We want a small round robot for labs that study how ants forage. A group of them drives about on an arena floor, lays trails of dilute ethanol (40 %) and follows the trails that others have laid, so each one must sense on which side of it a trail lies. It also has to feel a bump from any direction (2 N should be enough to notice), swap simple light signals with its neighbours, find the infrared home lamp from any bearing, and show the person watching what state it's in. It must turn on the spot without sweeping outside its own outline.

Size: at most 165 mm across and 220 mm high, since the arena has a camera frame over it, and under 1.4 kg so students can pick up one in each hand. Speed at least 80 mm/s. Three robots together must push a 3.58 kg test object, so reckon on 5 N from each. Floors are lab vinyl with joints and hollows of up to 1 mm. It should carry at least 40 mL of ethanol, refillable without taking the robot apart, and nothing may drip when it isn't laying a trail. One hour per charge from the 7.4 V lithium packs the labs already use, which have their own chargers. On the desk it should run from their 9 V bench supplies with 5.5 x 2.1 mm plugs.

We'll build about 12 a year. It's a mid-priced instrument: cost counts, but being able to open it and mend it counts more. We have an ordinary prototype workshop with machine tools, sheet metal, printers and an electronics bench, and the usual outside firms for moulding, casting, plating, gears, springs and boards.

## Design

**What the push and the floor ask for**

The hard mechanical case is the push. At 5 N each wheel needs 5 × 0.027 / 2 = 0.068 N m on a 54 mm tyre. Grip is the tighter limit, because the push acts above the floor and moves weight off the tyres. The 1 mm hollows matter too: a small body with wheels and skids can hang on its skids and lose drive.

At 12 a year no mould or casting pays for itself. Parts should come from sheet, bar and angle, with bought drives, pump and sensors.

**Two wheels, with the motors beside the axles**

Two wheels on one diameter let the round body turn inside its own outline. The obvious layout has the motors in line with them. Each gearmotor is 45 mm long. With a 2 mm wall and 2.1 mm screw heads, two end to end take 98 mm. There are 80 mm between the wheels in a 150 mm body and about 95 mm at the 165 mm limit. The wheels would also hang on the gearhead shafts.

So the motors lie parallel to the axles, one behind and one ahead, 24 mm away. A 40-tooth pinion drives a 56-tooth gear, module 0.5. Motor speed of 50 rpm becomes 35.7 rpm, or 101 mm/s. Rated wheel torque is 0.09 × 1.4 × 0.95 = 0.12 N m against the 0.068 needed.

Each 4 mm stainless axle runs in two flanged ball bearings 21 mm apart, one in the motor bracket and one in a side plate. The wheel's middle is 10 mm beyond the outer one. With the whole 12.4 N weight on one wheel, bending is 124 N mm, or 20 MPa. Screws in 3.4 mm holes could let the brackets shift by 0.2 mm, so each bracket and plate stands on two 3 mm dowels.

**Keeping the tyres on the floor**

Four ball castors stand 0.3 mm clear, so on a flat floor the tyres carry nearly all the weight. Four fixed castors would lift the tyres out of a 1 mm hollow. The rear pair is fixed, 55 mm behind the axle, to take the push. The front pair slides upward 2 mm against springs of 0.65 to 1 N. With the wheels in a 1 mm hollow, the rear castors tip the body forward and the front pair must rise (1 - 0.3) × 100 / 55 = 1.3 mm.

**Feeling a bump from every side**

One floating ring is the simplest bumper, but a robot squeezed between two others holds such a ring centred, and it reports nothing. Four separate arcs each report for themselves. Each has two push switches and slides on two brass pillars. Pressed in the middle it slides; pressed near a seam it rocks about the far pillar. Two 0.6 N switch springs set the head-on force at 1.2 N. After 1.2 mm the slots stop on the pillars, so the push bypasses the switches.

The braces reach in to about 47 mm from the centre, and the wheels occupy 40 to 54 mm up to a height of 54 mm. The bumper therefore stands above them, centred at 76 mm. That height costs grip.

**Laying and reading the trail**

A tank with a valve would drip by gravity, and a valve that sticks empties it. A bought roller pump pinches its tube shut at rest, so the tank can't siphon. It feeds a pipette tip on the centre line at the rear, over a 7 mm hole in the base. Pulsing the pump sets the dose.

Two heated alcohol sensors hang at the front, 56 mm apart and 3.7 mm above the floor, one on each side of the line that a robot ahead has dripped.

The 50 mL bottle lies on its side. Upright, it is 77 mm long with its cap and would need a tube arch above it, which takes the robot past 220 mm. A rubber bung on top lets a wash bottle fill it in place.

**A stack that opens from the top**

A printed shell would hide the boards and need its bearing seats machined afterwards. Instead, 124 mm decks stand on four columns of 6 mm acetal posts. The base and middle decks are 3 mm aluminium and the shelf 2 mm, all laser-cut. The base then gets its dowel holes, castor seats and countersinks on the mill. The top deck is milled acrylic.

M3 studs run up through the middle of the stack. The spacers on the middle deck are tapped at the foot, so they clamp that deck while the boards and fluid bay above are taken off.

Posts and spacers are turned from acetal, and the arcs milled from it. Motor brackets and side plates are sawn from 30 × 15 × 2 aluminium angle and bored. Axles, hubs and gear blanks are turned, with the teeth hobbed. The nozzle's clip is printed in PETG.

**Light, boards and power**

Eight blue LEDs and eight photocells under the main board face outward. On the crown, six phototransistors, each seeing 30 degrees to either side, look outward for the home lamp. A seven-segment digit names the state, but only to someone on the robot's left. Two multicolour LEDs on the crown therefore show it all round. They stand on either side of a raised phototransistor in the middle, which would hide a single one from some bearings.

With all three motors stalled on a full pack, the current is 2 × 1.05 + 1.3 + 0.3 = 3.7 A, under the 4 A fuse. The bench jack has its own 3 A fuse and diode, and shuts off the pack's path, so no current is forced into the pack. An 11-way harness passes a slot in the middle deck to the driver board. A nine-way ribbon drops from the crown, and beside it the LEDs' own four wires, soldered to the crown board and plugged into the control board. Rubber grommets guard the delivery tube and pump leads in the shelf.

**Assembly and service**

Dowels and castors go into the base first, then motor brackets, side plates and lower posts. The gear is held between the bearings while the axle is pushed through from outside. Front boards, middle deck with bumper, main board, upper boards and shelf follow from above. Ramps on the arcs press the switch plungers in as the main board comes down. Ribbon, LED wires and power plug go in last, through a window in the shelf. For charging, the pack's plug slides out at the rear.

**Check against the brief**

- Width 150 of 165 mm, height 195 of 220 mm: met. Mass 1.26 kg as drawn, under 1.4; the nose and tray below must share the 0.14 kg left.
- Turning within its outline: met; the wheels reach √(54² + 27²) = 60 mm from the centre, inside the bumper's 75.
- Speed: met at 101 mm/s at the motor's rated speed, against 80.
- 5 N push: missed unless the tyres grip very well. With the weight over the axle, the push moves 5 × 76 / 55 = 6.9 N onto the rear castors and leaves 5.5 N on the tyres, so it needs a friction of about 0.9. At 0.8 the robot pushes 4.7 N, before castor drag. Ballast up to 1.4 kg would give 5.2 N there. A fixed nose on the base must take over the push at 40 mm, after the front arc's switches make at 0.6 mm and before its slots stop at 1.2 mm. With 1.2 N still on the arc, that gives 0.8 × (12.4 - 1.2 × 36 / 55) / (1 + 0.8 × 40 / 55) = 5.9 N before castor drag. But the body's rocking on its castors shifts the arc against the nose by 36 × (0.3 / 55 + 0.3 / 45) = 0.4 mm on a flat floor, which leaves 0.2 mm of that gap for all tolerances. When the wheels drop into a 1 mm hollow, the shift is 36 × 1 / 55 = 0.65 mm, more than the whole gap. A longer arc travel, and a nose to suit the object's shape, have to be worked out.
- Moving the 3.58 kg object with three robots: to be tested.
- 1 mm joints and hollows: met one at a time, the tyres keep the floor, with 1.3 of 2 mm castor travel used. Climbing a 1 mm step while pushing is missed: with 6.9 N on the small rear balls it takes 6.9 × √5 / 2 = 7.7 N, and the tyres grip with only 0.8 × 5.5 = 4.4 N. Larger balls and a lower push have to be worked out, then tested.
- Bump at 2 N: 1.2 N of spring force head-on; friction near the seams to be tested. Anything under 71 mm high passes below the arcs unfelt; the buyer must say what stands that low.
- Ethanol: 50 mL against 40, filled in place: met. No drip at rest: to be tested.
- Sensing the trail's side: to be tested on real trails.
- Light signals: to be tested. Home lamp: not shown. The eyes tilt up 10 degrees, so a lamp level with them and midway between two lies 31.5 degrees off, outside their 30. Their tilt or number must suit the lamp's height; the bearings between them and the range are to be tested.
- State display: met; the crown's LEDs show it all round by three colours, steady or blinking, and the digit names it on the left side.
- One hour: 1.8 Ah / 1.2 A gives 1.5 h; to be tested.
- Charging on the labs' own chargers: possible with the pack left in the robot; the fit of their plugs is to be tested, and whether the labs' packs match the 44 × 34 × 26 mm one drawn has to be asked. Bench supply: met when running, at 1.2 A, but its 3 A fuse isn't rated for all three motors stalled, at about 3.7 A. The controller must cut a stall first, or fuse and jack be uprated.
- Opening and mending: the stack comes apart from the top by screws, posts and plugs; to be tested in use.
- Cost: not costed; to be priced before release.

Other weak spots stay open. There are no wheel encoders, so distance is only estimated; whether that will do is a question for the labs. The bearings have shields, not seals, so ethanol can reach their grease; sealed ones are to be tried. The tank stands above the boards, so a spill can reach them. That last one can't be accepted, as ethanol can catch fire on live boards: a rimmed tray under the tank and pump must drain it outside the boards, clear of the pack and before it rises to the pump's brushed motor. How to seal the tray round the tank's tie, the pump's screws and the posts, and how to lead its drain past the bumper's switches, has to be worked out. Filling is done on the bench with pack and supply unplugged, so that a spill then meets no live boards and leaves no false trail in the arena. They stay unplugged until it has dried.

The nose, the larger balls and the tray aren't yet in the model that follows. All three hold up its release, the tray because of fire.

design.py (build123d, millimetres) builds the pieces and their assembly, and ends with product, the parts list, where each made piece names the folder of its shop programs. Its other words: bodies: what moves as one, the first standing still; joins: how the copies of a body hold; joints: a tree, each at 0 in the pose drawn; after: joints that move first; holds_by: the pair that keeps a setting, or hand, or load; stops: copies that meet at the end of a range; couples: gears, screws, belts and cables; followers: pushed along until they touch; rolls: how it runs on the floor; springs: their two ends; cables: drawn only; order: each copy with the way it comes from, and how far; show: about six seconds of the product at work; slack: loose by nature, but captive; along: threaded on before the wire is fixed; in_place: wound, tied or threaded where it sits; yearly: how many are made in a year; spec: the ratings, loads, sizes and flows of such a product; turn: leaves its place by turning; drives: what moves each axis. Part 1 of 3:

FILE: design.py
"""Two-wheeled swarm robot that lays and follows ethanol trails. Its front is -x, its left side -y."""

import math

from build123d import *


# Threads and holes
M2, M25, M3 = 2, 2.5, 3
M2_CLEAR, M25_CLEAR, M3_CLEAR = 2.4, 2.9, 3.4
M3_CORE, M3_PITCH = 2.5, 0.5
STUD_BORE = 3.2  # spacers and boards sit close on their studs
EDGE = 0.3  # lead-in chamfer
SINK_D = 2.24 * M3  # head of ISO 10642
DOWEL_D, DOWEL_L, DOWEL_PRESS, DOWEL_SLIP = 3, 6, 2.98, 3.02

# The stack
FLOOR_GAP = 4
DECK_D, DECK_T, SHELF_T, BOARD_T, ANGLE_T = 124, 3, 2, 1.6, 2
POST_D, POST_X, POST_Y = 6, 33, 47
LOWER_POST, DECK_SPACER, BOARD_SPACER, SHELF_SPACER, UPPER_POST, CROWN_POST = 49, 20, 11, 8, 57, 16
LONG_SPACER = BOARD_SPACER + BOARD_T + SHELF_SPACER
POST_THREAD, POST_DRILL = 9, 11.5  # depths in the ends of a post
STUD = 60  # M3 rod that draws the middle of the stack together
RECESS_D, RECESS_DEPTH = 64, 1
BASE_TOP = FLOOR_GAP + DECK_T
FOOT_TOP = BASE_TOP + ANGLE_T
MIDDLE_Z = FOOT_TOP + LOWER_POST
MIDDLE_TOP = MIDDLE_Z + DECK_T
MAIN_Z = MIDDLE_TOP + DECK_SPACER
MAIN_TOP = MAIN_Z + BOARD_T
CONTROL_Z = MAIN_TOP + BOARD_SPACER
CONTROL_TOP = CONTROL_Z + BOARD_T
SHELF_Z = CONTROL_TOP + SHELF_SPACER
SHELF_TOP = SHELF_Z + SHELF_T
TOP_Z = SHELF_TOP + UPPER_POST
TOP_FACE = TOP_Z + DECK_T
CROWN_Z = TOP_FACE - RECESS_DEPTH + CROWN_POST
CROWN_TOP = CROWN_Z + BOARD_T
POSTS = [(x, y) for y in (-POST_Y, POST_Y) for x in (-POST_X, POST_X)]
LEFT_POSTS, RIGHT_POSTS = POSTS[:2], POSTS[2:]

# Wheels; y is given for the right side, and the left drive is the same turned half round
TYRE_D, WHEEL_W, WHEEL_Y, TYRE_SHOULDER, TYRE_STRETCH = 54, 14, 40, 3, 1
AXLE_Z = TYRE_D / 2
HUB_D, HUB_BORE, HUB_BOSS = 42, 39, 12
WEB_Z, WEB_T = 5, 2.5  # from the hub's inner face
HUB_HOLES, HUB_HOLE_D, HUB_HOLE_R = 6, 7.5, 12.5
BEAD_W, BEAD_DEPTH = 2, 1  # groove that keeps the tyre on
BEAD_Z = WEB_Z + (WEB_T - BEAD_W) / 2
HUB_SCREW_Z, HUB_SCREW_TURNS = WEB_Z / 2, (0, 90)  # two set screws, reached through the rim
BORE, SHAFT_D, FLAT = 4, 3.99, 1.5  # H7 bores, h6 shafts, flats from the axis
FLAT_L, SET_SCREW = 4, 4
WHEEL_NOTCH_X, WHEEL_NOTCH_Y, NOTCH_R = 22, 38.5, 3.5

ANGLE_STOCK, ANGLE_FOOT, PLATE_H, PLATE_X = 30, 15, 27, 36
PLATE_Y, BRACKET_Y, BRACKET_FRONT = 36, 15, -8
BRACKET_SCREWS, CLINCH_HOLE = [(4, 8), (29, 8)], 4.2
BRACKET_DOWELS, PLATE_DOWELS = [(-3.5, 8), (22, 8)], [(-26.5, 43), (26.5, 43)]  # they keep an axle's bearings in line
DOWELS = [(s * x, s * y) for s in (1, -1) for x, y in BRACKET_DOWELS + PLATE_DOWELS]
BEARING_D, BEARING_W, BEARING_FLANGE, FLANGE_T, INNER_RING = 9, 4, 10.3, 1, 5.6  # F684ZZ
BEARING_SEAT = BEARING_D - 0.01  # N7
INNER_BEARING_Y = BRACKET_Y + ANGLE_T + FLANGE_T
OUTER_BEARING_Y = PLATE_Y - FLANGE_T
AXLE_Y = INNER_BEARING_Y - BEARING_W - 0.5
AXLE_L = WHEEL_Y + WEB_Z + WEB_T - AXLE_Y

# Gearmotor: 7.2 V, 100:1, 50 rpm; its face has an 8 mm pilot and two M2.5 holes
GEARHEAD_D, GEARHEAD_L, CAN_D, CAN_L, END_CAP_D, END_CAP_L = 20, 15, 24, 22, 17, 8
PILOT_D, MOTOR_SCREW_PITCH, MOTOR_SHAFT_L, MOTOR_TAP = 8, 15, 18, 5
TAG_X, TAG_Y, TAG_L = 9.5, 3.5, 4  # solder tags on the can
MOTOR_RPM, MOTOR_NM, MOTOR_STALL_NM, MESH_EFFICIENCY = 50, 0.09, 0.26, 0.95

# Gears
MODULE, GEAR_TEETH, PINION_TEETH, PRESSURE_ANGLE, BACKLASH = 0.5, 56, 40, 20, 0.04
GEAR_FACE, GEAR_HUB, NOSE_D, NOSE_L, END_FLOAT = 4, 11, 5.4, 0.5, 0.15
GEAR_Y = INNER_BEARING_Y + END_FLOAT
GEAR_L = OUTER_BEARING_Y - END_FLOAT - GEAR_Y
PINION_L = 13
PINION_Y = BRACKET_Y + MOTOR_SHAFT_L - PINION_L  # flush with the shaft's end
TEETH_Z = PINION_Y + PINION_L - GEAR_FACE - GEAR_Y
AXLE_COLLAR = (OUTER_BEARING_Y + BEARING_W + END_FLOAT - AXLE_Y, WHEEL_Y - AXLE_Y)
GEAR_SCREW_Z, PINION_SCREW_Z = 6, 4.5
CENTRES, MOTOR_DROP = MODULE * (GEAR_TEETH + PINION_TEETH) / 2, 10  # the motor lies 10 degrees below the axle
MOTOR_X = CENTRES * math.cos(math.radians(MOTOR_DROP))
MOTOR_Z = AXLE_Z - CENTRES * math.sin(math.radians(MOTOR_DROP))
SPUR_RATIO = GEAR_TEETH / PINION_TEETH
GEAR_TURN = (90 + MOTOR_DROP - 180 / GEAR_TEETH) % (360 / GEAR_TEETH)
PINION_TURN = (270 + MOTOR_DROP) % (360 / PINION_TEETH)

# Ball castors. The rear pair takes the push and stands far back; the front pair is sprung, so the tyres keep the floor
FRONT_CASTORS, REAR_CASTORS = [(-45, -13), (-45, 13)], [(55, -9), (55, 9)]
CASTORS = FRONT_CASTORS + REAR_CASTORS
CASTOR_D, CASTOR_SEAT, CASTOR_SHANK, CASTOR_COLLAR_D, CASTOR_COLLAR_T = 9, 8.98, 4.5, 10.5, 0.8
BALL_D, BALL_OUT, CASTOR_LIFT, CASTOR_TRAVEL = 6, 1.7, 0.3, 2
BALL_Z = BALL_D / 2 + CASTOR_LIFT
SLIDER_D, SLIDER_L, SLIDER_NOSE, SLIDER_HOLE = 13, 8, 11, 11.7
GUIDE_AT, GUIDE_BORE = (FRONT_CASTORS[0][0], 0), SLIDER_D + 0.1
GUIDE_SIZE = (16, 42, 11)  # its top stays clear of the solder tails under the gas board
GUIDE_DEPTH = SLIDER_L + CASTOR_TRAVEL
GUIDE_BORES = [(0, y) for _, y in FRONT_CASTORS]
GUIDE_TAPS, GUIDE_THREAD, GUIDE_DRILL = [(-3.5, 3), (3.5, -3)], 6.5, 8.5
GUIDE_SCREWS = [(GUIDE_AT[0] + x, y) for x, y in GUIDE_TAPS]
SPRING_D, SPRING_WIRE, SPRING_COILS, SPRING_FREE = 8, 0.5, 7, 12  # 0.65 N as fitted, 1 N at the end of the travel
SPRING_Z = FLOOR_GAP + CASTOR_SHANK
SPRING_L = BASE_TOP + GUIDE_DEPTH - SPRING_Z

# Front boards and alcohol sensors
FRONT_SPACER, FRONT_POST = 14, 26
FRONT_POSTS = [(-42, -38), (-56.5, 0), (-42, 38)]
GAS_Z = BASE_TOP + FRONT_SPACER
DRIVER_Z = GAS_Z + BOARD_T + FRONT_POST
GAS_EDGE_X, DRIVER_EDGE_X, DRIVER_W = -37.5, -20, 85
SENSOR_R, SENSOR_ANGLES, SENSOR_NOTCH = 56, (150, 210), 11  # 30 degrees each side of the heading
SENSOR_D, SENSOR_L, SENSOR_SOCKET_L = 9.2, 7.8, 9.5  # TO-5 can

# Bumper
BUMPER_D, BUMPER_T, BUMPER_H, BUMPER_SEAM, BUMPER_TRAVEL = 150, 3, 10, 2, 1.2
BUMPER_Z = MAIN_Z - BUMPER_H
BUMPER_TURNS = {"rear": 0, "right": 90, "front": 180, "left": 270}
BRACE_X, BRACE_W, BRACE_T, BRACE_ARM, BRACE_EAR, BUMPER_FILLET = 56, 5, 2.5, 11, 11, 2.2
PILLAR_X, PILLAR_Y, PILLAR_D, NECK_D, SIDE_PLAY, GUIDE_PLAY = 53, 16.5, 8, 5, 0.4, 0.2
BUMPER_ROCK = math.degrees(math.asin(BUMPER_TRAVEL / 2 / PILLAR_Y))
PILLAR_SHOULDER = BUMPER_Z - MIDDLE_TOP
PILLAR_L = PILLAR_SHOULDER + BRACE_T + GUIDE_PLAY
WASHER_D, WASHER_T = 7, 0.5
PAD_X, PAD_W, TOUCH_Y = 62, 6, 24
PAD_RAMP = 2
TOUCH_X, TOUCH_L, TOUCH_W = 47, 8, 7  # push switch under the main board
TOUCH_LEG_PITCH, TOUCH_LEG_D, TOUCH_LEG_L, TOUCH_HOLE = 5, 0.8, 3, 1  # four legs in a square
TOUCH_LEGS = [((TOUCH_L + i * TOUCH_LEG_PITCH) / 2, j * TOUCH_LEG_PITCH / 2) for i in (-1, 1) for j in (-1, 1)]
PLUNGER_RANGE = (-0.6, 2.4)  # pressed 0.6 at rest, and still 0.9 short of its end with the arc rocked onto a stop
EYE_R, EYE_REACH, EYE_DROP, EYE_SPREAD = 42, 8, 15, 4
PHOTOCELL_TURNS, BEACON_TURNS = ([45 * k + s * EYE_SPREAD for k in range(8)] for s in (-1, 1))

# Nozzle
NOZZLE_TIP, NOZZLE_TILT, NOZZLE_L, NOZZLE_D, NOZZLE_COLLAR = (51, 0, 8.5), 23, 31, 6.58, 10
DRIP_HOLE_D = 7
CLIP_W, CLIP_T, CLIP_EYE, CLIP_EYE_L, CLIP_BORE, CLIP_AT = 12, 1.6, 9.6, 5, 6.5, 25
CLIP_LUG_T, CLIP_LUG_L, CLIP_PLAY, CLIP_TIE_Z = 2.4, 5, 0.1, 7
NOZZLE_RIM_D, NOZZLE_RIM_AT = 7.6, CLIP_AT + CLIP_EYE_L / 2
TUBE_D, TUBE_BORE, TUBE_HOLE_D = 5, 3, 7
STEM_D, BARB_D, BARB_TIP, BARB_L = 3.2, 3.7, 2.8, 5
TUBE_DROP, TUBE_SLOT, TUBE_SLOT_D = (29, 12), (29.5, 4.5), 11  # where the tube passes shelf and main board, and the middle deck

# Fluid bay
TANK_AT, TANK_TURN = (-28, 36), 257.5  # middle of the closed end; heading of the neck
TANK_W, TANK_H, TANK_L, TANK_R, TANK_WALL = 30, 33, 58, 7, 1
TANK_SHOULDER, TANK_NECK_D, CAP_D, CAP_L, CAP_Z = 5, 23, 27, 14, 17.5
PICKUP_AT, VENT_AT, FILLER_AT, PORT_D, PORT_BORE, PORT_H = 9, 29, 47, 9, 5, 3
BUNG_D, BUNG_L, BUNG_GRIP_D, BUNG_H = 5.8, 4, 5, 10
PORT_PLUG_D, PORT_PLUG_L, PORT_FLANGE_D, PORT_FLANGE_T = 5.1, 4.2, 8, 1.5
CATCH_D, CATCH_TIP, CATCH_L = 5.5, 4.6, 1.5  # barb behind the tank's wall
PLUG_END = -PORT_PLUG_L - CATCH_L
VENT_H = 12
DIP_D, PICKUP_BORE, VENT_BORE, VENT_CUP_D, VENT_CUP_L = 4.5, 2, 1, 4, 9
TIE_W, TIE_T, TANK_TIE_AT, TANK_PAD_T = 3.6, 1, 20, 2
PUMP_AT, PUMP_TURN = (23, 33.5), -28  # where head and motor meet; heading of the motor
PUMP_L, PUMP_W, PUMP_H, PUMP_AXIS = 34, 24, 17, 13
PUMP_SEAM_Z, PUMP_SEAM = 12, 0.4
PUMP_PORT_X, PUMP_PORT_Y, PUMP_PORT_Z = -27, 6, 23
PUMP_MOTOR_D, PUMP_MOTOR_FLATS, PUMP_CAN_L, PUMP_CAP_L = 20, 16, 24, 5  # size 130 can
PUMP_SCREWS, PUMP_TAP = [(-6, -7), (-18, 7)], 7
PUMP_LEAD_HOLE, GROMMET_HOLE, GROMMET_D, GROMMET_LIP = (54, 7), 7, 9, 1.2
GROMMETS = [TUBE_DROP, PUMP_LEAD_HOLE]
BATTERY_AT, BATTERY_W, BATTERY_L, BATTERY_H, BATTERY_R = (7, -3), 26, 44, 34, 8
PLUG_CLIP_X, PLUG_CLIP_L, PLUG_CLIP_BASE, PLUG_CLIP_T, PLUG_CLIP_LIP = 0, 8, 2, 1, 1.5
PLUG_SEAT = BATTERY_H + PLUG_CLIP_BASE
PACK_PLUG_AT, PACK_PLUG_L, PACK_PLUG_W, PACK_PLUG_H = (10, 9), 42, 14, 9
SWITCH_AT, SWITCH_TURN, SWITCH_Z = (35, -5), -45, 10
SWITCH_BRACKET_T, SWITCH_BRACKET_W, SWITCH_BRACKET_H, SWITCH_BRACKET_FOOT, BEND_R = 1.5, 13, 18, 13, 1.5
SWITCH_SCREWS, BUSH_D, BUSH_L, LEVER_THROW = [(8.5, -3.2), (8.5, 3.2)], 6, 6, 24
TOGGLE_SIZE, TOGGLE_TAG_PITCH, TOGGLE_TAG_L, LEVER_L = (12.7, 7, 9.5), 4.7, 3, 8
WINDOW_X, WINDOW_R = (-22, 26), 53
WINDOW_Y = BATTERY_AT[1] - BATTERY_L / 2
JACK_NOTCH = [(62, -22.5), (45, -22.5), (41, -16.5), (33, -16.5), (33, -42.5), (62, -42.5)]
HARNESS_SLOT_AT, HARNESS_SLOT_SIZE = (-14, -12), (7, 27)  # the harness passes with its plug on

# Upper boards
CONTROL_EDGE_Y, CONTROL_STEP = 7.5, (48, -20)
CONTROL_STANDOFFS, PUMP_STANDOFFS = [(-48, 1), (12, 1)], [(-9, 51), (9, 51)]
STANDOFFS = CONTROL_STANDOFFS + PUMP_STANDOFFS
PUMP_BOARD_AT, PUMP_BOARD_SIZE = (4, 44.5), (34, 21)
HEADER_PITCH, SOCKET_H, BUS_COLUMNS = 2.54, 8.5, 10  # standard strips, 11 high when mated
CONTROL_HEADER_AT, PUMP_HEADER_AT = (-7, 1), (-9, 39)
PROGRAMMING_HEADERS = [(x, -35) for x in (-2, 3, 8)]  # one for each controller, in the shelf's window
DISPLAY_X, DISPLAY_Y, DISPLAY_Z = -14, -44, 122
DISPLAY_W, DISPLAY_H, DISPLAY_T = 12.7, 19, 7.5  # 0.56 inch digit
SEGMENT_PITCH, SEGMENT_W, MASK_T = 6.4, 1.4, 0.4
DISPLAY_BOARD_W, DISPLAY_BOARD_H, DIGIT_UP, DISPLAY_HEADER_UP = 15, 33, 6.5, -8
DISPLAY_HEADER_AT = (DISPLAY_X, DISPLAY_Y + BOARD_T + HEADER_PITCH / 2)
JACK_AT, JACK_SIZE = (43, -30.5), (14, 9, 11)  # takes a 5.5 x 2.1 plug
JACK_LEG_D, JACK_LEGS = 1.6, [(JACK_AT[0] + x, JACK_AT[1] + y) for x, y in ((-6, 0), (0, 0), (-3, 4.7))]
LAMPS, LAMP_H = [(37.5, -39), (37.5, -20.5)], 11.5

# Crown
CROWN_D, CROWN_POSTS = 47, [(0, -16), (0, 16)]
CROWN_SLOT_X, CROWN_SLOT_W, CROWN_SLOT_L = 14.5, 11, 30
NEST_EYE_R, NEST_EYE_TURNS, NEST_EYE_TILT = 14, [60 * k for k in range(6)], 10
STATE_LEDS = [(0, -8), (0, 8)]  # on either side of the top eye, whose sleeve can't hide both
SLEEVE_D, SLEEVE_L, SLEEVE_BORE = 5, 9, 3
LABELS = {"long": (41.5, 2.5, 47), "short": (49, 0, 30)}  # x, y, length
LABEL_W, LABEL_T = 7, 0.2

# Plugs, JST PH and Molex Nano-Fit: x, y, turn of the pin row; pin 1 lies toward the row's -x
PH_PITCH, PLUG_H, SIDE_PLUG_L, SIDE_PLUG_H = 2, 8, 8, 4.8
CROWN_PLUG, RIBBON_PLUG, STATE_PLUG = (6, 0, 90), (22.5, -36, 270), (13, -46, 0)
HARNESS_WAYS, HARNESS_UPPER_PLUG, HARNESS_LOWER_PLUG = 11, (-28, 10, 90), (-50, -17, 270)
GAS_UPPER_PLUG, GAS_LOWER_PLUG = (-42, 16, 90), (-42, 0, 90)
MOTOR_PLUGS, PUMP_PLUG = [(-26, -23, 90), (-26, 23, 90)], (14, 40, 90)
POWER_PLUG, POWER_PITCH, POWER_HEADER, POWER_LATCH, POWER_PLUG_H = (14, -31, 90), 2.5, (11, 3.5, 8.5), (5.2, 4.6), 14
POWER_PINS = ["PACK", "GND", "FEED", "VM"]  # the pack's plus and minus, then to and from the main switch

UP = (Align.CENTER, Align.CENTER, Align.MIN)
DOWN = (Align.CENTER, Align.CENTER, Align.MAX)
ALONG_X, ALONG_Y = (0, 90, 0), (-90, 0, 0)
FLIP = Rot(180, 0, 0)


def polar(radius, angle):
    return radius * math.cos(math.radians(angle)), radius * math.sin(math.radians(angle))


def cone(d):
    """Height of a 118 degree drill's point."""
    return d / 2 / math.tan(math.radians(59))


PILLARS = [tuple((Rot(0, 0, turn) * Pos(PILLAR_X, s * PILLAR_Y)).position)[:2] for turn in BUMPER_TURNS.values() for s in (-1, 1)]
TOUCHES = [Rot(0, 0, turn) * Pos(TOUCH_X, s * TOUCH_Y, MAIN_Z) for turn in BUMPER_TURNS.values() for s in (-1, 1)]
SIDES = [Rot(0, 0, 0), Rot(0, 0, 180)]  # right drive, left drive
TANK = Pos(*TANK_AT, SHELF_TOP + TANK_PAD_T) * Rot(0, 0, TANK_TURN)
PUMP = Pos(*PUMP_AT, SHELF_TOP) * Rot(0, 0, PUMP_TURN)
SWITCH = Pos(*SWITCH_AT, SHELF_TOP) * Rot(0, 0, SWITCH_TURN)
NOZZLE = Pos(*NOZZLE_TIP) * Rot(0, -NOZZLE_TILT, 0)
CLIP = Pos(MOTOR_X, -CLIP_EYE / 2, MOTOR_Z) * Rot(*ALONG_Y)
DISPLAY = Pos(DISPLAY_X, DISPLAY_Y + BOARD_T, DISPLAY_Z - DIGIT_UP) * Rot(90, 0, 0)


def spot(place, x, y, z=0):
    """A point of a placed piece, in the robot's frame."""
    return tuple((place * Pos(x, y, z)).position)


def heading(place, x, y, z):
    return tuple(Vector(spot(place, x, y, z)) - place.position)


def half_section(*corners):
    """Half the section of a round piece, as (radius, z) corners."""
    with BuildSketch(Plane.XZ) as section:
        Polygon(*corners, align=None)
    return section.sketch


def lead_in_hole(d):
    """A through hole whose mouth, at each of the current places, is chamfered."""
    CounterSinkHole(d / 2, d / 2 + EDGE, counter_sink_angle=90)


def gear_outline(teeth):
    """Involute teeth, the first on +x."""
    pitch = MODULE * teeth / 2
    base, root, tip = pitch * math.cos(math.radians(PRESSURE_ANGLE)), pitch - 1.25 * MODULE, pitch + MODULE

    def roll(radius):
        angle = math.acos(base / max(radius, base))
        return math.tan(angle) - angle

    def half(radius):
        return math.degrees((math.pi * MODULE / 2 - BACKLASH) / (2 * pitch) + roll(pitch) - roll(radius))

    step = 360 / teeth
    with BuildLine() as tooth:
        ThreePointArc(*(polar(r, -half(r)) for r in (root, pitch, tip)))
        Line(polar(tip, -half(tip)), polar(tip, half(tip)))
        ThreePointArc(*(polar(r, half(r)) for r in (tip, pitch, root)))
        Line(polar(root, half(root)), polar(root, step - half(root)))
    with BuildSketch() as outline:
        make_face([Rot(0, 0, step * k) * edge for k in range(teeth) for edge in tooth.edges()])
    return outline.sketch


# Decks


def make_base_deck():
    with BuildPart() as deck:
        with BuildSketch():
            Circle(DECK_D / 2)
            with PolarLocations(WHEEL_NOTCH_Y + DECK_D / 4, 2, start_angle=90):
                RectangleRounded(DECK_D / 2, 2 * WHEEL_NOTCH_X, NOTCH_R, mode=Mode.SUBTRACT)
            with Locations(*(Rot(0, 0, turn) * Pos(SENSOR_R + SENSOR_NOTCH / 2, 0) for turn in SENSOR_ANGLES)):
                SlotCenterToCenter(SENSOR_NOTCH, SENSOR_NOTCH, mode=Mode.SUBTRACT)
        extrude(amount=DECK_T)
        with Locations(*POSTS, *((s * x, s * y) for x, y in BRACKET_SCREWS for s in (1, -1))):
            Hole(M3_CLEAR / 2)
        with Locations(*FRONT_CASTORS):
            Hole(SLIDER_HOLE / 2)
        with Locations(*FRONT_POSTS, *GUIDE_SCREWS), Locations(FLIP):
            CounterSinkHole(M3_CLEAR / 2, SINK_D / 2, counter_sink_angle=90)
        for places, d in ((REAR_CASTORS, CASTOR_SEAT), (DOWELS, DOWEL_PRESS)):
            with Locations(*places), Locations(FLIP):
                lead_in_hole(d)
        with Locations(NOZZLE_TIP[:2]):
            Hole(DRIP_HOLE_D / 2)
    return deck.part


def make_middle_deck():
    with BuildPart() as deck:
        with BuildSketch():
            Circle(DECK_D / 2)
            with Locations(HARNESS_SLOT_AT):
                RectangleRounded(*HARNESS_SLOT_SIZE, 1.5, mode=Mode.SUBTRACT)
        extrude(amount=DECK_T)
        with Locations(*POSTS):
            Hole(M3_CLEAR / 2)
        with Locations(*PILLARS):
            Hole(STUD_BORE / 2)
        with Locations(TUBE_SLOT):
            Hole(TUBE_SLOT_D / 2)
    return deck.part


def make_shelf():
    tie_slots = [standing(0, *TANK_AT, TANK_TURN) * Pos(TANK_TIE_AT, s * (TANK_W / 2 + TIE_T)) for s in (-1, 1)]
    tie_slots.append(Pos(BATTERY_AT[0], BATTERY_AT[1] + BATTERY_L / 2 + TIE_T))
    with BuildPart() as shelf:
        with BuildSketch() as window:
            with Locations((WINDOW_X[0], WINDOW_Y)):
                Rectangle(WINDOW_X[1] - WINDOW_X[0], WINDOW_R, align=(Align.MIN, Align.MAX))
            Circle(WINDOW_R, mode=Mode.INTERSECT)
            fillet(window.vertices(), 2)
        Cylinder(DECK_D / 2, SHELF_T, align=UP)
        extrude(amount=SHELF_T, mode=Mode.SUBTRACT)
        with BuildSketch() as openings:
            Polygon(*JACK_NOTCH, align=None)
            fillet(openings.vertices(), 1.5)
            with Locations(*tie_slots):
                Rectangle(TIE_W + 1, 2 * TIE_T)
        extrude(amount=SHELF_T, mode=Mode.SUBTRACT)
        with Locations(*POSTS, *(spot(PUMP, *p)[:2] for p in PUMP_SCREWS)):
            Hole(M3_CLEAR / 2)
        with Locations(*(spot(SWITCH, *p)[:2] for p in SWITCH_SCREWS)):
            Hole(M2_CLEAR / 2)
        with Locations(*GROMMETS):
            Hole(GROMMET_HOLE / 2)
    return shelf.part


def make_top_deck():
    with BuildPart() as deck:
        with BuildSketch():
            Circle(DECK_D / 2)
            with Locations((CROWN_SLOT_X, 0)):
                SlotOverall(CROWN_SLOT_L, CROWN_SLOT_W, rotation=90, mode=Mode.SUBTRACT)
        extrude(amount=DECK_T)
        with Locations((0, 0, DECK_T)):
            Cylinder(RECESS_D / 2, RECESS_DEPTH, align=DOWN, mode=Mode.SUBTRACT)
        with Locations(*POSTS, *CROWN_POSTS):
            Hole(M3_CLEAR / 2)
    return deck.part


# Posts and spacers


def sleeve(length, bore, d=POST_D):
    """A round piece bored or tapped right through."""
    with BuildPart() as piece:
        Cylinder(d / 2, length, align=UP)
        chamfer(piece.edges().filter_by(GeomType.CIRCLE), EDGE)
        Hole(bore / 2)
    return piece.part


def tapped_hole(thread_depth, drill_depth):
    """Half section of a blind M3 hole that rises from z = 0."""
    return half_section((0, 0), (M3 / 2, 0), (M3 / 2, thread_depth), (M3_CORE / 2, thread_depth),
                        (M3_CORE / 2, drill_depth), (0, drill_depth + cone(M3_CORE)))


def post(length):
    """A post with a blind M3 hole in each end."""
    hole = tapped_hole(POST_THREAD, POST_DRILL)
    with BuildPart() as piece:
        Cylinder(POST_D / 2, length, align=UP)
        chamfer(piece.edges().filter_by(GeomType.CIRCLE), EDGE)
        revolve(hole, Axis.Z, mode=Mode.SUBTRACT)
        revolve(Pos(0, 0, length) * Rot(180, 0, 0) * hole, Axis.Z, mode=Mode.SUBTRACT)
    return piece.part


def make_lower_post():
    return post(LOWER_POST)


def make_upper_post():
    return post(UPPER_POST)


def make_front_post():
    return post(FRONT_POST)


def make_crown_post():
    return sleeve(CROWN_POST, M3)


def make_standoff():
    return sleeve(BOARD_SPACER, M3)


def make_front_spacer():
    return sleeve(FRONT_SPACER, STUD_BORE)


def make_deck_spacer():
    """Its foot is tapped: screwed down the stud, it clamps the middle deck and locks the stud."""
    with BuildPart() as spacer:
        add(sleeve(DECK_SPACER, M3))
        with Locations((0, 0, DECK_SPACER)):
            Hole(STUD_BORE / 2, DECK_SPACER - POST_THREAD)
    return spacer.part


def make_board_spacer():
    return sleeve(BOARD_SPACER, STUD_BORE)


def make_shelf_spacer():
    return sleeve(SHELF_SPACER, STUD_BORE)


def make_long_spacer():
    return sleeve(LONG_SPACER, STUD_BORE)


def make_eye_sleeve():
    return sleeve(SLEEVE_L, SLEEVE_BORE, SLEEVE_D)


# Drive


def make_side_plate():
    """The origin lies under the axle, on the heel of the angle; the foot points outward."""
    with BuildPart() as plate:
        with BuildSketch(Plane.YZ):
            Rectangle(ANGLE_T, PLATE_H, align=Align.MIN)
            Rectangle(ANGLE_FOOT, ANGLE_T, align=Align.MIN)
        extrude(amount=PLATE_X, both=True)
        with BuildSketch():
            with Locations((0, WHEEL_NOTCH_Y - PLATE_Y)):
                RectangleRounded(2 * WHEEL_NOTCH_X, 2 * ANGLE_FOOT, NOTCH_R, align=(Align.CENTER, Align.MIN))
        extrude(amount=ANGLE_T, mode=Mode.SUBTRACT)
        with Locations(*((x, y - PLATE_Y) for x, y in RIGHT_POSTS)):
            Hole(STUD_BORE / 2)
        with Locations(*((x, y - PLATE_Y) for x, y in PLATE_DOWELS)), Locations(FLIP):
            lead_in_hole(DOWEL_SLIP)
        with Locations(Plane.XZ), Locations((0, AXLE_Z - BASE_TOP)):
            lead_in_hole(BEARING_SEAT)
    return plate.part


def make_motor_bracket():
    """Bearing seat and motor pilot lie in one wall. The foot points inward."""
    with BuildPart() as bracket:
        with BuildSketch(Plane.YZ.offset(BRACKET_FRONT)):
            Rectangle(ANGLE_T, PLATE_H, align=(Align.MAX, Align.MIN))
            Rectangle(ANGLE_FOOT, ANGLE_T, align=(Align.MAX, Align.MIN))
        extrude(amount=PLATE_X - BRACKET_FRONT)
        with Locations(*((x, y - BRACKET_Y - ANGLE_T) for x, y in BRACKET_SCREWS)):
            Hole(CLINCH_HOLE / 2)
        with Locations(*((x, y - BRACKET_Y - ANGLE_T) for x, y in BRACKET_DOWELS)), Locations(FLIP):
            lead_in_hole(DOWEL_SLIP)
        with Locations(Pos(0, 0, AXLE_Z - BASE_TOP) * Rot(*ALONG_Y)):
            lead_in_hole(BEARING_SEAT)
        with Locations(Plane.XZ), Locations((MOTOR_X, MOTOR_Z - BASE_TOP, ANGLE_T)):
            lead_in_hole(PILOT_D)  # H7
            with GridLocations(MOTOR_SCREW_PITCH, 0, 2, 1):
                Hole(M25_CLEAR / 2)
    return bracket.part


def make_wheel_hub():
    """The rim is knurled under the tyre."""
    with BuildPart() as hub:
        Cylinder(HUB_D / 2, WHEEL_W, align=UP)
        chamfer(hub.edges().filter_by(GeomType.CIRCLE), EDGE)
        with Locations((0, 0, WHEEL_W)):
            Cylinder(HUB_BORE / 2, WHEEL_W - WEB_Z - WEB_T, align=DOWN, mode=Mode.SUBTRACT)
        with BuildSketch():
            Circle(HUB_BORE / 2)
            Circle(HUB_BOSS / 2, mode=Mode.SUBTRACT)
        extrude(amount=WEB_Z, mode=Mode.SUBTRACT)
        with BuildSketch(Plane.XY.offset(BEAD_Z)):
            Circle(HUB_D)
            Circle(HUB_D / 2 - BEAD_DEPTH, mode=Mode.SUBTRACT)
        extrude(amount=BEAD_W, mode=Mode.SUBTRACT)
        with Locations(FLIP):
            lead_in_hole(BORE)
        with PolarLocations(HUB_HOLE_R, HUB_HOLES, start_angle=180 / HUB_HOLES):
            Hole(HUB_HOLE_D / 2)
        with Locations(*(Pos(0, 0, HUB_SCREW_Z) * Rot(0, 0, turn) for turn in HUB_SCREW_TURNS)):
            Cylinder(M3 / 2, HUB_BOSS, rotation=ALONG_X, align=UP, mode=Mode.SUBTRACT)
            with Locations((HUB_BOSS, 0)):
                Cylinder(STUD_BORE / 2, HUB_BOSS, rotation=ALONG_X, align=UP, mode=Mode.SUBTRACT)
    return hub.part


AXLE_FLATS = (GEAR_Y + GEAR_SCREW_Z - AXLE_Y, WHEEL_Y + HUB_SCREW_Z - AXLE_Y)


def make_axle():
    """Its collar stops the hub, and meets the outer bearing when the flat lies under the gear's set screw."""
    with BuildPart() as axle:
        Cylinder(SHAFT_D / 2, AXLE_L, align=UP)
        chamfer(axle.edges().filter_by(GeomType.CIRCLE), EDGE)
        with Locations((0, 0, AXLE_COLLAR[0])):
            Cylinder(NOSE_D / 2, AXLE_COLLAR[1] - AXLE_COLLAR[0], align=UP)
        with Locations(*((FLAT, 0, z) for z in AXLE_FLATS)):
            Box(BORE, BORE, FLAT_L, align=(Align.MIN, Align.CENTER, Align.CENTER), mode=Mode.SUBTRACT)
    return axle.part


def make_wheel_gear():
    """Its two noses lie between the bearings' inner rings and locate the axle."""
    with BuildPart() as gear:
        Cylinder(NOSE_D / 2, GEAR_L, align=UP)
        with Locations((0, 0, NOSE_L)):
            Cylinder(GEAR_HUB / 2, TEETH_Z, align=UP)
        extrude(Pos(0, 0, TEETH_Z) * gear_outline(GEAR_TEETH), GEAR_FACE, dir=(0, 0, 1))
        with Locations(FLIP, (0, 0, GEAR_L)):
            lead_in_hole(BORE)
        with Locations((0, 0, GEAR_SCREW_Z)):
            Cylinder(M3 / 2, GEAR_HUB, rotation=ALONG_X, align=UP, mode=Mode.SUBTRACT)
    return gear.part


def make_pinion():
    with BuildPart() as pinion:
        Cylinder(GEAR_HUB / 2, PINION_L, align=UP)
        chamfer(pinion.edges().sort_by(Axis.Z)[0], EDGE)
        extrude(Pos(0, 0, PINION_L - GEAR_FACE) * gear_outline(PINION_TEETH), GEAR_FACE, dir=(0, 0, 1))
        with Locations(FLIP):
            lead_in_hole(BORE)
        with Locations((0, 0, PINION_SCREW_Z)):
            Cylinder(M3 / 2, GEAR_HUB, rotation=ALONG_X, align=UP, mode=Mode.SUBTRACT)
    return pinion.part


def make_tyre():
    """Its bore is the free one; it is stretched on."""
    with BuildPart() as tyre:
        Cylinder(TYRE_D / 2, WHEEL_W, align=UP)
        fillet(tyre.edges().filter_by(GeomType.CIRCLE), TYRE_SHOULDER)
        Hole((HUB_D - TYRE_STRETCH) / 2)
        with BuildSketch(Plane.XY.offset(BEAD_Z)):
            Circle(HUB_D / 2)
            Circle((HUB_D - TYRE_STRETCH) / 2 - BEAD_DEPTH, mode=Mode.SUBTRACT)
        extrude(amount=BEAD_W)
    return tyre.part


def make_bearing_outer():
    with BuildPart() as ring:
        Cylinder(BEARING_D / 2, BEARING_W, align=UP)
        chamfer(ring.edges().sort_by(Axis.Z)[-1], EDGE)
        Cylinder(BEARING_FLANGE / 2, FLANGE_T, align=UP)
        Hole(INNER_RING / 2 + 0.05)
    return ring.part


def make_bearing_inner():
    with BuildPart() as ring:
        Cylinder(INNER_RING / 2, BEARING_W, align=UP)
        Hole(BORE / 2)
    return ring.part


def make_gearhead():
    """The gearmotor's parts share their origin: the middle of the mounting face, the shaft along +z."""
    with BuildPart() as head:
        Cylinder(GEARHEAD_D / 2, GEARHEAD_L, align=DOWN)
        chamfer(head.edges().sort_by(Axis.Z)[-1], EDGE)
        Cylinder(PILOT_D / 2 - 0.01, ANGLE_T, align=UP)
        with Locations((0, 0, ANGLE_T)):
            Hole(BORE / 2 + 0.03, 10)
        with Locations((0, 0, -5)):
            Cylinder(3.05, 2.1, mode=Mode.SUBTRACT)
        with GridLocations(0, MOTOR_SCREW_PITCH, 1, 2):
            Hole(M25 / 2, MOTOR_TAP)
    return head.part


def make_motor_can():
    with BuildPart() as can:
        with Locations((0, 0, -GEARHEAD_L)):
            Cylinder(CAN_D / 2, CAN_L, align=DOWN)
        fillet(can.edges().filter_by(GeomType.CIRCLE), 0.8)
        with Locations((TAG_X, 0, -GEARHEAD_L - CAN_L)), GridLocations(0, 2 * TAG_Y, 1, 2):
            Box(0.5, 2, TAG_L, align=DOWN)
    return can.part


def make_motor_end_cap():
    with BuildPart() as cap:
        with Locations((0, 0, -GEARHEAD_L - CAN_L)):
            Cylinder(END_CAP_D / 2, END_CAP_L, align=DOWN)
        fillet(cap.edges().sort_by(Axis.Z)[0], 1)
    return cap.part


def make_motor_shaft():
    with BuildPart() as shaft:
        with Locations((0, 0, MOTOR_SHAFT_L)):
            Cylinder(SHAFT_D / 2, MOTOR_SHAFT_L + 7, align=DOWN)
        chamfer(shaft.edges().sort_by(Axis.Z)[-1], EDGE)
        with Locations((0, 0, -5)):
            Cylinder(3, 2)
        with Locations((FLAT, 0, 5)):
            Box(BORE, BORE, MOTOR_SHAFT_L, align=(Align.MIN, Align.CENTER, Align.MIN), mode=Mode.SUBTRACT)
    return shaft.part


def make_castor_housing():
    """The origin is the ball's centre. The shank is pressed in up to the collar; the cone below rides over an edge."""
    lip, seat = BALL_OUT - BALL_D / 2, FLOOR_GAP - BALL_Z
    with BuildPart() as housing:
        revolve(half_section((0, lip), (BALL_D / 2 + EDGE, lip), (CASTOR_COLLAR_D / 2, seat - CASTOR_COLLAR_T), (CASTOR_COLLAR_D / 2, seat),
                             (CASTOR_D / 2, seat), (CASTOR_D / 2, seat + CASTOR_SHANK), (0, seat + CASTOR_SHANK)), Axis.Z)
        chamfer(housing.edges().sort_by(Axis.Z)[-1], EDGE)
        Sphere(BALL_D / 2 + 0.04, mode=Mode.SUBTRACT)
    return housing.part


def make_castor_ball():
    with BuildPart() as ball:
        Sphere(BALL_D / 2)
    return ball.part


def make_castor_slider():
    """It carries a front castor, with the spring above it. Its shoulder stops on the deck, its top on the guide."""
    with BuildPart() as slider:
        Cylinder(SLIDER_NOSE / 2, DECK_T, align=UP)
        with Locations((0, 0, DECK_T)):
            Cylinder(SLIDER_D / 2, SLIDER_L, align=UP)
        chamfer(slider.edges().sort_by(Axis.Z)[-1], EDGE)
        with Locations(FLIP):
            lead_in_hole(CASTOR_SEAT)
    return slider.part


def make_castor_guide():
    with BuildPart() as guide:
        Box(*GUIDE_SIZE, align=UP)
        with Locations(*GUIDE_BORES), Locations(FLIP):
            CounterSinkHole(GUIDE_BORE / 2, GUIDE_BORE / 2 + EDGE, GUIDE_DEPTH, 90)
        for tap in GUIDE_TAPS:
            revolve(Pos(*tap) * tapped_hole(GUIDE_THREAD, GUIDE_DRILL), Axis((*tap, 0), (0, 0, 1)), mode=Mode.SUBTRACT)
    return guide.part


def make_castor_spring():
    with BuildPart() as spring:
        Cylinder(SPRING_D / 2, SPRING_L, align=UP)
        Hole(SPRING_D / 2 - SPRING_WIRE)
    return spring.part


# Bumper


def make_bumper_arc():
    """A quarter of the hoop, facing +x, on a flat brace with a slot for a pillar beside each switch.
    Touched in the middle it slides; touched near an end it rocks about the far pillar. The slots' ends are its stops."""
    outer, inner = BUMPER_D / 2, BUMPER_D / 2 - BUMPER_T
    seam, side = BUMPER_SEAM / math.sqrt(2), TOUCH_Y + PAD_W / 2
    with BuildPart() as arc:
        with BuildSketch() as hoop:
            Circle(outer)
            Circle(inner, mode=Mode.SUBTRACT)
            Polygon((seam, 0), (seam + outer, -outer), (seam + outer, outer), align=None, mode=Mode.INTERSECT)
            with Locations((PAD_X, 0)), GridLocations(0, 2 * TOUCH_Y, 1, 2):
                Rectangle(outer, PAD_W, align=(Align.MIN, Align.CENTER))
            Circle(outer, mode=Mode.INTERSECT)
            fillet(hoop.vertices().filter_by(lambda v: abs(v.Y) < side + 1 and abs(math.hypot(v.X, v.Y) - inner) < 0.01), BUMPER_FILLET)
        extrude(amount=BUMPER_H)
        chamfer(arc.edges().filter_by(Axis.Y).group_by(Axis.Z)[-1], PAD_RAMP)
        with BuildSketch() as brace:
            with Locations((BRACE_X, 0)):
                Rectangle(outer, 2 * side, align=(Align.MIN, Align.CENTER))
            with Locations((PILLAR_X + BUMPER_TRAVEL / 2, 0)), GridLocations(0, 2 * PILLAR_Y, 1, 2):
                Rectangle(BRACE_EAR + BUMPER_TRAVEL, BRACE_EAR)
            fillet(brace.vertices().filter_by(lambda v: v.X < PAD_X), BUMPER_FILLET)
            Circle(outer, mode=Mode.INTERSECT)
            with BuildSketch(mode=Mode.SUBTRACT) as window:
                with Locations((BRACE_X + BRACE_W, 0)):
                    Rectangle(outer, 2 * (side - BRACE_ARM), align=(Align.MIN, Align.CENTER))
                Circle(inner, mode=Mode.INTERSECT)
                fillet(window.vertices().filter_by(lambda v: abs(v.Y) > 1), BUMPER_FILLET)
            with Locations((PILLAR_X + BUMPER_TRAVEL / 2, 0)), GridLocations(0, 2 * PILLAR_Y, 1, 2):
                RectangleRounded(NECK_D + BUMPER_TRAVEL, NECK_D + SIDE_PLAY, BUMPER_FILLET, mode=Mode.SUBTRACT)
        extrude(amount=BRACE_T)
    return arc.part


def make_guide_pillar():
    with BuildPart() as pillar:
        Cylinder(PILLAR_D / 2, PILLAR_SHOULDER, align=UP)
        Cylinder(NECK_D / 2, PILLAR_L, align=UP)
        chamfer(pillar.edges().sort_by(Axis.Z)[0], EDGE)
        Hole(M3 / 2)
    return pillar.part


def make_touch_switch():
    """It hangs under the board; the plunger points along +x."""
    with BuildPart() as body:
        Box(TOUCH_L, TOUCH_W, TOUCH_W, align=(Align.MIN, Align.CENTER, Align.MAX))
        with Locations(*TOUCH_LEGS):
            Cylinder(TOUCH_LEG_D / 2, TOUCH_LEG_L, align=UP)
        with Locations((TOUCH_L, 0, -TOUCH_W / 2)):
            Cylinder(1.55, 2, rotation=ALONG_X, align=DOWN, mode=Mode.SUBTRACT)
        with Locations((4 - PLUNGER_RANGE[1], 0, -TOUCH_W / 2)):
            Box(2 + PLUNGER_RANGE[1] - PLUNGER_RANGE[0], 4.1, 4.1, align=(Align.MIN, Align.CENTER, Align.CENTER), mode=Mode.SUBTRACT)
    return body.part


def make_touch_plunger():
    with BuildPart() as plunger:
        with Locations((PAD_X - TOUCH_X, 0, -TOUCH_W / 2)):
            Cylinder(2.5, 4, rotation=ALONG_X, align=DOWN)
        chamfer(plunger.edges().sort_by(Axis.X)[-1], 0.5)
        with Locations((4, 0, -TOUCH_W / 2)):
            Box(2, 4, 4, align=(Align.MIN, Align.CENTER, Align.CENTER))
            Cylinder(1.5, TOUCH_L, rotation=ALONG_X, align=UP)
    return plunger.part


def bent_legs(drop, reach, pitch):
    """Two leads that leave a board's face along z and turn to +x."""
    with BuildPart() as legs:
        with GridLocations(0, pitch, 1, 2):
            Cone(1.1, 0.45, 1, align=UP)  # solder
            Box(0.6, 0.6, drop + 0.3, align=UP)
            with Locations((0, 0, drop)):
                Box(reach, 0.6, 0.6, align=(Align.MIN, Align.CENTER, Align.CENTER))
    return legs.part


def lens(d, length):
    """Half section of a leaded lamp's body, from its flange."""
    with BuildSketch(Plane.XZ) as section:
        Rectangle(d / 2, length, align=Align.MIN)
        fillet(section.vertices().group_by(Axis.X)[-1].sort_by(Axis.Y)[-1], d / 2 - 0.1)
        Rectangle(d / 2 + 0.4, 1, align=Align.MIN)
    return section.sketch


def make_photocell():
    with BuildPart() as cell:
        add(bent_legs(EYE_DROP, EYE_REACH + 3, HEADER_PITCH))
        with Locations((EYE_REACH + 3, 0, EYE_DROP)):
            Cylinder(2.5, 2, rotation=ALONG_X, align=UP)
    return cell.part


def make_beacon():
    nose = Pos(EYE_REACH, 0, EYE_DROP) * Rot(*ALONG_X)
    with BuildPart() as led:
        add(bent_legs(EYE_DROP, EYE_REACH, HEADER_PITCH))
        revolve(nose * lens(3, 5.2), Axis(nose))
    return led.part


# Ethanol system


def make_tank():
    """A square bottle on its side; the origin lies under the middle of its closed end, the neck along +x.
    It is filled where it lies, from a wash bottle through the third port on top; the cap stays on."""
    with BuildPart() as tank:
        for wall, mode in ((0, Mode.ADD), (TANK_WALL, Mode.SUBTRACT)):
            with BuildPart(mode=mode) as skin:
                with BuildSketch(Plane.YZ.offset(wall)), Locations((0, TANK_H / 2)):
                    RectangleRounded(TANK_W - 2 * wall, TANK_H - 2 * wall, TANK_R - wall)
                extrude(amount=TANK_L + TANK_SHOULDER - 1 - 2 * wall)
                ends = skin.edges().group_by(Axis.X)
                fillet(ends[0] + ends[-1], 4 - wall)
                with Locations((TANK_L, 0, CAP_Z)):
                    Cylinder(TANK_NECK_D / 2 - wall, TANK_SHOULDER + CAP_L - 1.5, rotation=ALONG_X, align=UP)
                with Locations(*((x, 0, TANK_H + PORT_H) for x in (PICKUP_AT, VENT_AT, FILLER_AT))):
                    Cylinder((PORT_BORE if wall else PORT_D) / 2, PORT_H + 2, align=DOWN)
    return tank.part


def make_tank_cap():
    with BuildPart() as cap:
        Cylinder(CAP_D / 2, CAP_L, align=UP)
        fillet(cap.edges().sort_by(Axis.Z)[-1], 2.5)
        Cylinder(TANK_NECK_D / 2, CAP_L - 1.5, align=UP, mode=Mode.SUBTRACT)
    return cap.part


def barb(z, way):
    """Corners of a hose barb that leaves z upward or downward, from its root to its tip."""
    return [(STEM_D / 2, z), (STEM_D / 2, z + way * BARB_L / 2), (BARB_D / 2, z + way * BARB_L / 2), (BARB_TIP / 2, z + way * BARB_L)]


PLUG = [(PORT_FLANGE_D / 2, 0), (PORT_PLUG_D / 2, 0), (PORT_PLUG_D / 2, -PORT_PLUG_L), (CATCH_D / 2, -PORT_PLUG_L), (CATCH_TIP / 2, PLUG_END)]


def make_pickup():
    """Snaps into the tank's port; a tube is pushed on each of its barbs."""
    with BuildPart() as pickup:
        revolve(half_section(*PLUG, *barb(PLUG_END, -1), (0, PLUG_END - BARB_L), (0, PORT_FLANGE_T + BARB_L),
                             *reversed(barb(PORT_FLANGE_T, 1)), (PORT_FLANGE_D / 2, PORT_FLANGE_T)), Axis.Z)
        Hole(PICKUP_BORE / 2)
    return pickup.part


def make_vent_plug():
    """The cup above its fine hole catches what sloshes up."""
    with BuildPart() as vent:
        revolve(half_section(*PLUG, (0, PLUG_END), (0, VENT_H), (PORT_FLANGE_D / 2, VENT_H)), Axis.Z)
        chamfer(vent.edges().sort_by(Axis.Z)[-1], EDGE)
        Hole(VENT_BORE / 2)
        with Locations((0, 0, VENT_H)):
            Hole(VENT_CUP_D / 2, VENT_CUP_L)
    return vent.part


def make_filler_bung():
    """Drawn free; the port squeezes it. It is pulled out by its grip."""
    with BuildPart() as bung:
        Cylinder(BUNG_D / 2, BUNG_L, align=DOWN)
        chamfer(bung.edges().sort_by(Axis.Z)[0], 0.8)
        Cylinder(PORT_FLANGE_D / 2, PORT_FLANGE_T, align=UP)
        Cylinder(BUNG_GRIP_D / 2, BUNG_H, align=UP)
        fillet(bung.edges().sort_by(Axis.Z)[-1], 1)
    return bung.part


def hose(corners, radius, d=TUBE_D, bore=TUBE_BORE):
    with BuildPart() as tube:
        with BuildLine() as way:
            FilletPolyline(*corners, radius=radius)
        with BuildSketch(Plane(corners[0], z_dir=Vector(corners[1]) - Vector(corners[0]))):
            Circle(d / 2)
            Circle(bore / 2, mode=Mode.SUBTRACT)
        sweep(path=way.line)
    return tube.part


PUMP_INLET = spot(PUMP, PUMP_PORT_X, -PUMP_PORT_Y, PUMP_PORT_Z)
PUMP_OUTLET = spot(PUMP, PUMP_PORT_X, PUMP_PORT_Y, PUMP_PORT_Z)
PICKUP_TOP = spot(TANK, PICKUP_AT, 0, TANK_H + PORT_H + PORT_FLANGE_T)


def make_suction_tube():
    crest = TOP_Z - TUBE_D / 2 - 0.5
    return hose([PICKUP_TOP, (*PICKUP_TOP[:2], crest), (*PUMP_INLET[:2], crest), PUMP_INLET], 9)


def make_delivery_tube():
    return hose([PUMP_OUTLET, (*PUMP_OUTLET[:2], 146), (*TUBE_DROP, 125), (*TUBE_DROP, 69),
                 spot(NOZZLE, 0, 0, 50), spot(NOZZLE, 0, 0, NOZZLE_L - 6)], 9)


def make_dip_tube():
    """It ends 1 mm above the tank's floor."""
    with BuildPart() as tube:
        Cylinder(DIP_D / 2, TANK_H + PORT_H + PLUG_END - TANK_WALL - 1, align=DOWN)
        Hole(TUBE_BORE / 2)
    return tube.part


def make_nozzle():
    """A pipette tip; the origin is its point, and its rim sits on the clip."""
    cone_top = NOZZLE_L - NOZZLE_COLLAR
    with BuildPart() as tip:
        revolve(half_section((0.5, 0), (0.9, 0), (2.6, cone_top), (NOZZLE_D / 2, cone_top), (NOZZLE_D / 2, NOZZLE_RIM_AT),
                             (NOZZLE_RIM_D / 2, NOZZLE_RIM_AT), (NOZZLE_RIM_D / 2, NOZZLE_L),
                             (TUBE_D / 2 - 0.1, NOZZLE_L), (TUBE_D / 2 - 0.1, NOZZLE_L - 6), (1.9, NOZZLE_L - 6), (1.9, cone_top)), Axis.Z)
    return tip.part


NOZZLE_GRIP = spot(NOZZLE, 0, 0, CLIP_AT)
EYE = Pos(NOZZLE_GRIP[0] - MOTOR_X, MOTOR_Z - NOZZLE_GRIP[2]) * Rot(0, 0, -NOZZLE_TILT)  # in the clip


def saddle(d):
    """Section of the clip where it lies on this diameter of the gearmotor."""
    with BuildSketch() as section:
        Circle(CAN_D / 2 + CLIP_T)
        Circle(d / 2, mode=Mode.SUBTRACT)
        with Locations(EYE):
            Rectangle(CAN_D / 2 + CLIP_T, CLIP_W, align=(Align.MAX, Align.CENTER), mode=Mode.INTERSECT)
        fillet(section.vertices().filter_by(lambda v: abs((EYE.inverse() * v).Y) > 1), 0.6)
    return section.sketch

def make_nozzle_clip():
    """A stepped saddle on the rear gearmotor, whose axis lies along z, with an eye for the nozzle and a tunnel for the tie.
    It can't slide, as it fills the length between can and bracket, and it can't turn, as its lug lies on the bracket's end."""
    wall = CLIP_EYE / 2 + BRACKET_Y
    step = wall - GEARHEAD_L + CLIP_PLAY
    with BuildPart() as clip:
        extrude(saddle(CAN_D), step)
        extrude(Pos(0, 0, step) * saddle(GEARHEAD_D), GEARHEAD_L - 2 * CLIP_PLAY)
        with Locations((PLATE_X + CLIP_PLAY - MOTOR_X, 0, wall + ANGLE_T)):
            Box(CLIP_LUG_T, CLIP_W, CLIP_LUG_L, align=(Align.MIN, Align.CENTER, Align.MAX))
        with Locations(EYE):
            Box(CLIP_EYE, CLIP_EYE_L, CLIP_EYE, align=UP)
            Box(CLIP_EYE / 2 + 2, CLIP_EYE_L, step, align=(Align.MAX, Align.CENTER, Align.MIN))
            with Locations((0, 0, CLIP_EYE / 2)):
                Cylinder(CLIP_BORE / 2, 2 * CLIP_EYE_L, rotation=ALONG_Y, mode=Mode.SUBTRACT)
        fillet(clip.edges().filter_by(Axis.Z).sort_by(Axis.X)[-2:], 0.6)
    return clip.part


def make_nozzle_tie():
    """It runs round the gearhead and over the saddle."""
    head, back = GEARHEAD_D / 2, CAN_D / 2 + CLIP_T
    corner = math.degrees(math.asin(CLIP_W / 2 / back))
    tangent = corner + math.degrees(math.acos(head / back))
    with BuildSketch(Plane.XY.rotated((0, 0, -NOZZLE_TILT)).offset(CLIP_TIE_Z)) as load:
        with BuildLine():
            ThreePointArc(polar(head, tangent), (-head, 0), polar(head, -tangent))
            ThreePointArc(polar(back, -corner), (back, 0), polar(back, corner))
            for s in (-1, 1):
                Line(polar(back, s * corner), polar(head, s * tangent))
        make_face()
    return cable_tie(load.sketch, Rot(0, 0, 150) * Pos(0, head, CLIP_TIE_Z) * Rot(*ALONG_X))


def make_pump_head():
    """The pump's parts share their origin: on the shelf, where head and motor meet; the motor lies along +x."""
    ports = [(PUMP_PORT_X, s * PUMP_PORT_Y, PUMP_AXIS) for s in (-1, 1)]
    with BuildPart() as head:
        Box(PUMP_L, PUMP_W, PUMP_H, align=(Align.MAX, Align.CENTER, Align.MIN))
        fillet(head.edges().filter_by(Axis.Z), 1.5)
        with BuildSketch(Plane.XY.offset(PUMP_SEAM_Z)), Locations((-PUMP_L / 2, 0)):  # seam under the lid
            Rectangle(PUMP_L, PUMP_W)
            RectangleRounded(PUMP_L - 2 * PUMP_SEAM, PUMP_W - 2 * PUMP_SEAM, 1.5 - PUMP_SEAM, mode=Mode.SUBTRACT)
        extrude(amount=PUMP_SEAM, mode=Mode.SUBTRACT)
        with Locations((0, 0, PUMP_AXIS)):
            Cylinder(PUMP_MOTOR_FLATS / 2, 20, rotation=ALONG_X, align=DOWN)
        with Locations(*ports):
            Cylinder(3.2, PUMP_PORT_Z - PUMP_AXIS, align=UP)
            Cylinder(STEM_D / 2, PUMP_PORT_Z - PUMP_AXIS + BARB_L / 2, align=UP)
            with Locations((0, 0, PUMP_PORT_Z - PUMP_AXIS + BARB_L / 2)):
                Cone(BARB_D / 2, BARB_TIP / 2, BARB_L / 2, align=UP)
            Cylinder(1, PUMP_PORT_Z, align=UP, mode=Mode.SUBTRACT)
        with Locations((PUMP_PORT_X, 0, PUMP_AXIS - 1.5)):
            Box(6.1, 15, 9, mode=Mode.SUBTRACT)  # rollers, their gearing and the tube that they pinch shut
        with Locations((0, 0, PUMP_AXIS)):
            Cylinder(1.04, -PUMP_PORT_X, rotation=ALONG_X, align=DOWN, mode=Mode.SUBTRACT)
        with Locations(*PUMP_SCREWS):
            Cylinder(M3 / 2, PUMP_TAP, align=UP, mode=Mode.SUBTRACT)
    return head.part


def flat_can(x):
    """Section of the pump's flat-sided motor."""
    with BuildSketch(Plane.YZ.offset(x)) as section:
        with Locations((0, PUMP_AXIS)):
            Circle(PUMP_MOTOR_D / 2)
            Rectangle(PUMP_MOTOR_D, PUMP_MOTOR_FLATS, mode=Mode.INTERSECT)
            Circle(1.04, mode=Mode.SUBTRACT)
    return section.sketch


def make_pump_motor():
    with BuildPart() as motor:
        extrude(flat_can(0), PUMP_CAN_L, dir=(1, 0, 0))
        with Locations((PUMP_CAN_L / 2, 0, PUMP_AXIS + PUMP_MOTOR_FLATS / 2)), GridLocations(0, 3, 1, 3):
            Box(PUMP_CAN_L - 4, 0.8, 0.6, mode=Mode.SUBTRACT)
    return motor.part


def make_pump_end_cap():
    with BuildPart() as cap:
        extrude(flat_can(PUMP_CAN_L), PUMP_CAP_L, dir=(1, 0, 0))
        with Locations((PUMP_CAN_L + PUMP_CAP_L, 0, PUMP_AXIS)):
            Cylinder(3.5, 2, rotation=ALONG_X, align=UP)
            Cylinder(1.04, 4, rotation=ALONG_X, mode=Mode.SUBTRACT)
            with GridLocations(0, 14, 1, 2):
                Box(3, 0.5, 2, align=(Align.MIN, Align.CENTER, Align.CENTER))
        with BuildSketch(Plane.YZ.offset(PUMP_CAN_L + PUMP_CAP_L)), Locations((0, PUMP_AXIS)), PolarLocations(6.5, 4, start_angle=45):
            SlotOverall(4, 2.4, rotation=90)
        extrude(amount=-1.5, mode=Mode.SUBTRACT)
    return cap.part


def make_pump_rotor():
    with BuildPart() as rotor:
        with Locations((PUMP_PORT_X, 0, PUMP_AXIS)):
            Cylinder(1, PUMP_CAN_L + PUMP_CAP_L + 2 - PUMP_PORT_X, rotation=ALONG_X, align=UP)
            Cylinder(2.9, 6, rotation=ALONG_X)
    return rotor.part


def cable_tie(load, head):
    """A band drawn round this section; its head stands out along the y of its place."""
    with BuildPart() as tie:
        extrude(offset(load, TIE_T, mode=Mode.PRIVATE), TIE_W / 2, both=True)
        with Locations(head):
            Box(TIE_W + 2, 4, 5, align=(Align.CENTER, Align.MIN, Align.CENTER))
        extrude(load, TIE_W, both=True, mode=Mode.SUBTRACT)
    return tie.part


def make_tank_tie():
    """Its head lies on top, where a finger can release it."""
    with BuildSketch(Plane.YZ) as load:
        with Locations((0, TANK_H)):
            Rectangle(TANK_W, TANK_H + TANK_PAD_T + SHELF_T, align=(Align.CENTER, Align.MAX))
        fillet(load.vertices().group_by(Axis.Y)[-1], TANK_R)
    return cable_tie(load.sketch, Pos(0, 0, TANK_H) * Rot(90, 0, 0))


def make_tank_pad():
    with BuildPart() as pad:
        Box(TANK_L - 2 * TANK_R, TANK_W - 2 * TANK_R, TANK_PAD_T, align=DOWN)
    return pad.part


def make_grommet():
    bore, neck, lip = TUBE_D / 2, GROMMET_HOLE / 2, GROMMET_D / 2
    with BuildPart() as grommet:
        revolve(half_section((bore, -GROMMET_LIP), (lip, -GROMMET_LIP), (lip, 0), (neck, 0), (neck, SHELF_T), (lip, SHELF_T),
                             (lip, SHELF_T + GROMMET_LIP), (bore, SHELF_T + GROMMET_LIP)), Axis.Z)
    return grommet.part


# Supply


def make_battery_tie():
    """Its head lies on the left, over the shelf's window, where a finger can release it."""
    with BuildSketch(Plane.YZ) as load:
        with Locations((0, BATTERY_H)):
            Rectangle(BATTERY_L, BATTERY_H + SHELF_T, align=(Align.CENTER, Align.MAX))
        fillet(load.vertices().group_by(Axis.Y)[-1], 1)
    return cable_tie(load.sketch, Pos(0, -BATTERY_L / 2, BATTERY_H - 10) * Rot(0, 0, 180))


def make_battery():
    with BuildPart() as pack:
        with BuildSketch():
            RectangleRounded(BATTERY_W, BATTERY_L, BATTERY_R)
        extrude(amount=BATTERY_H)
        fillet(pack.edges().group_by(Axis.Z)[-1], 1)
    return pack.part
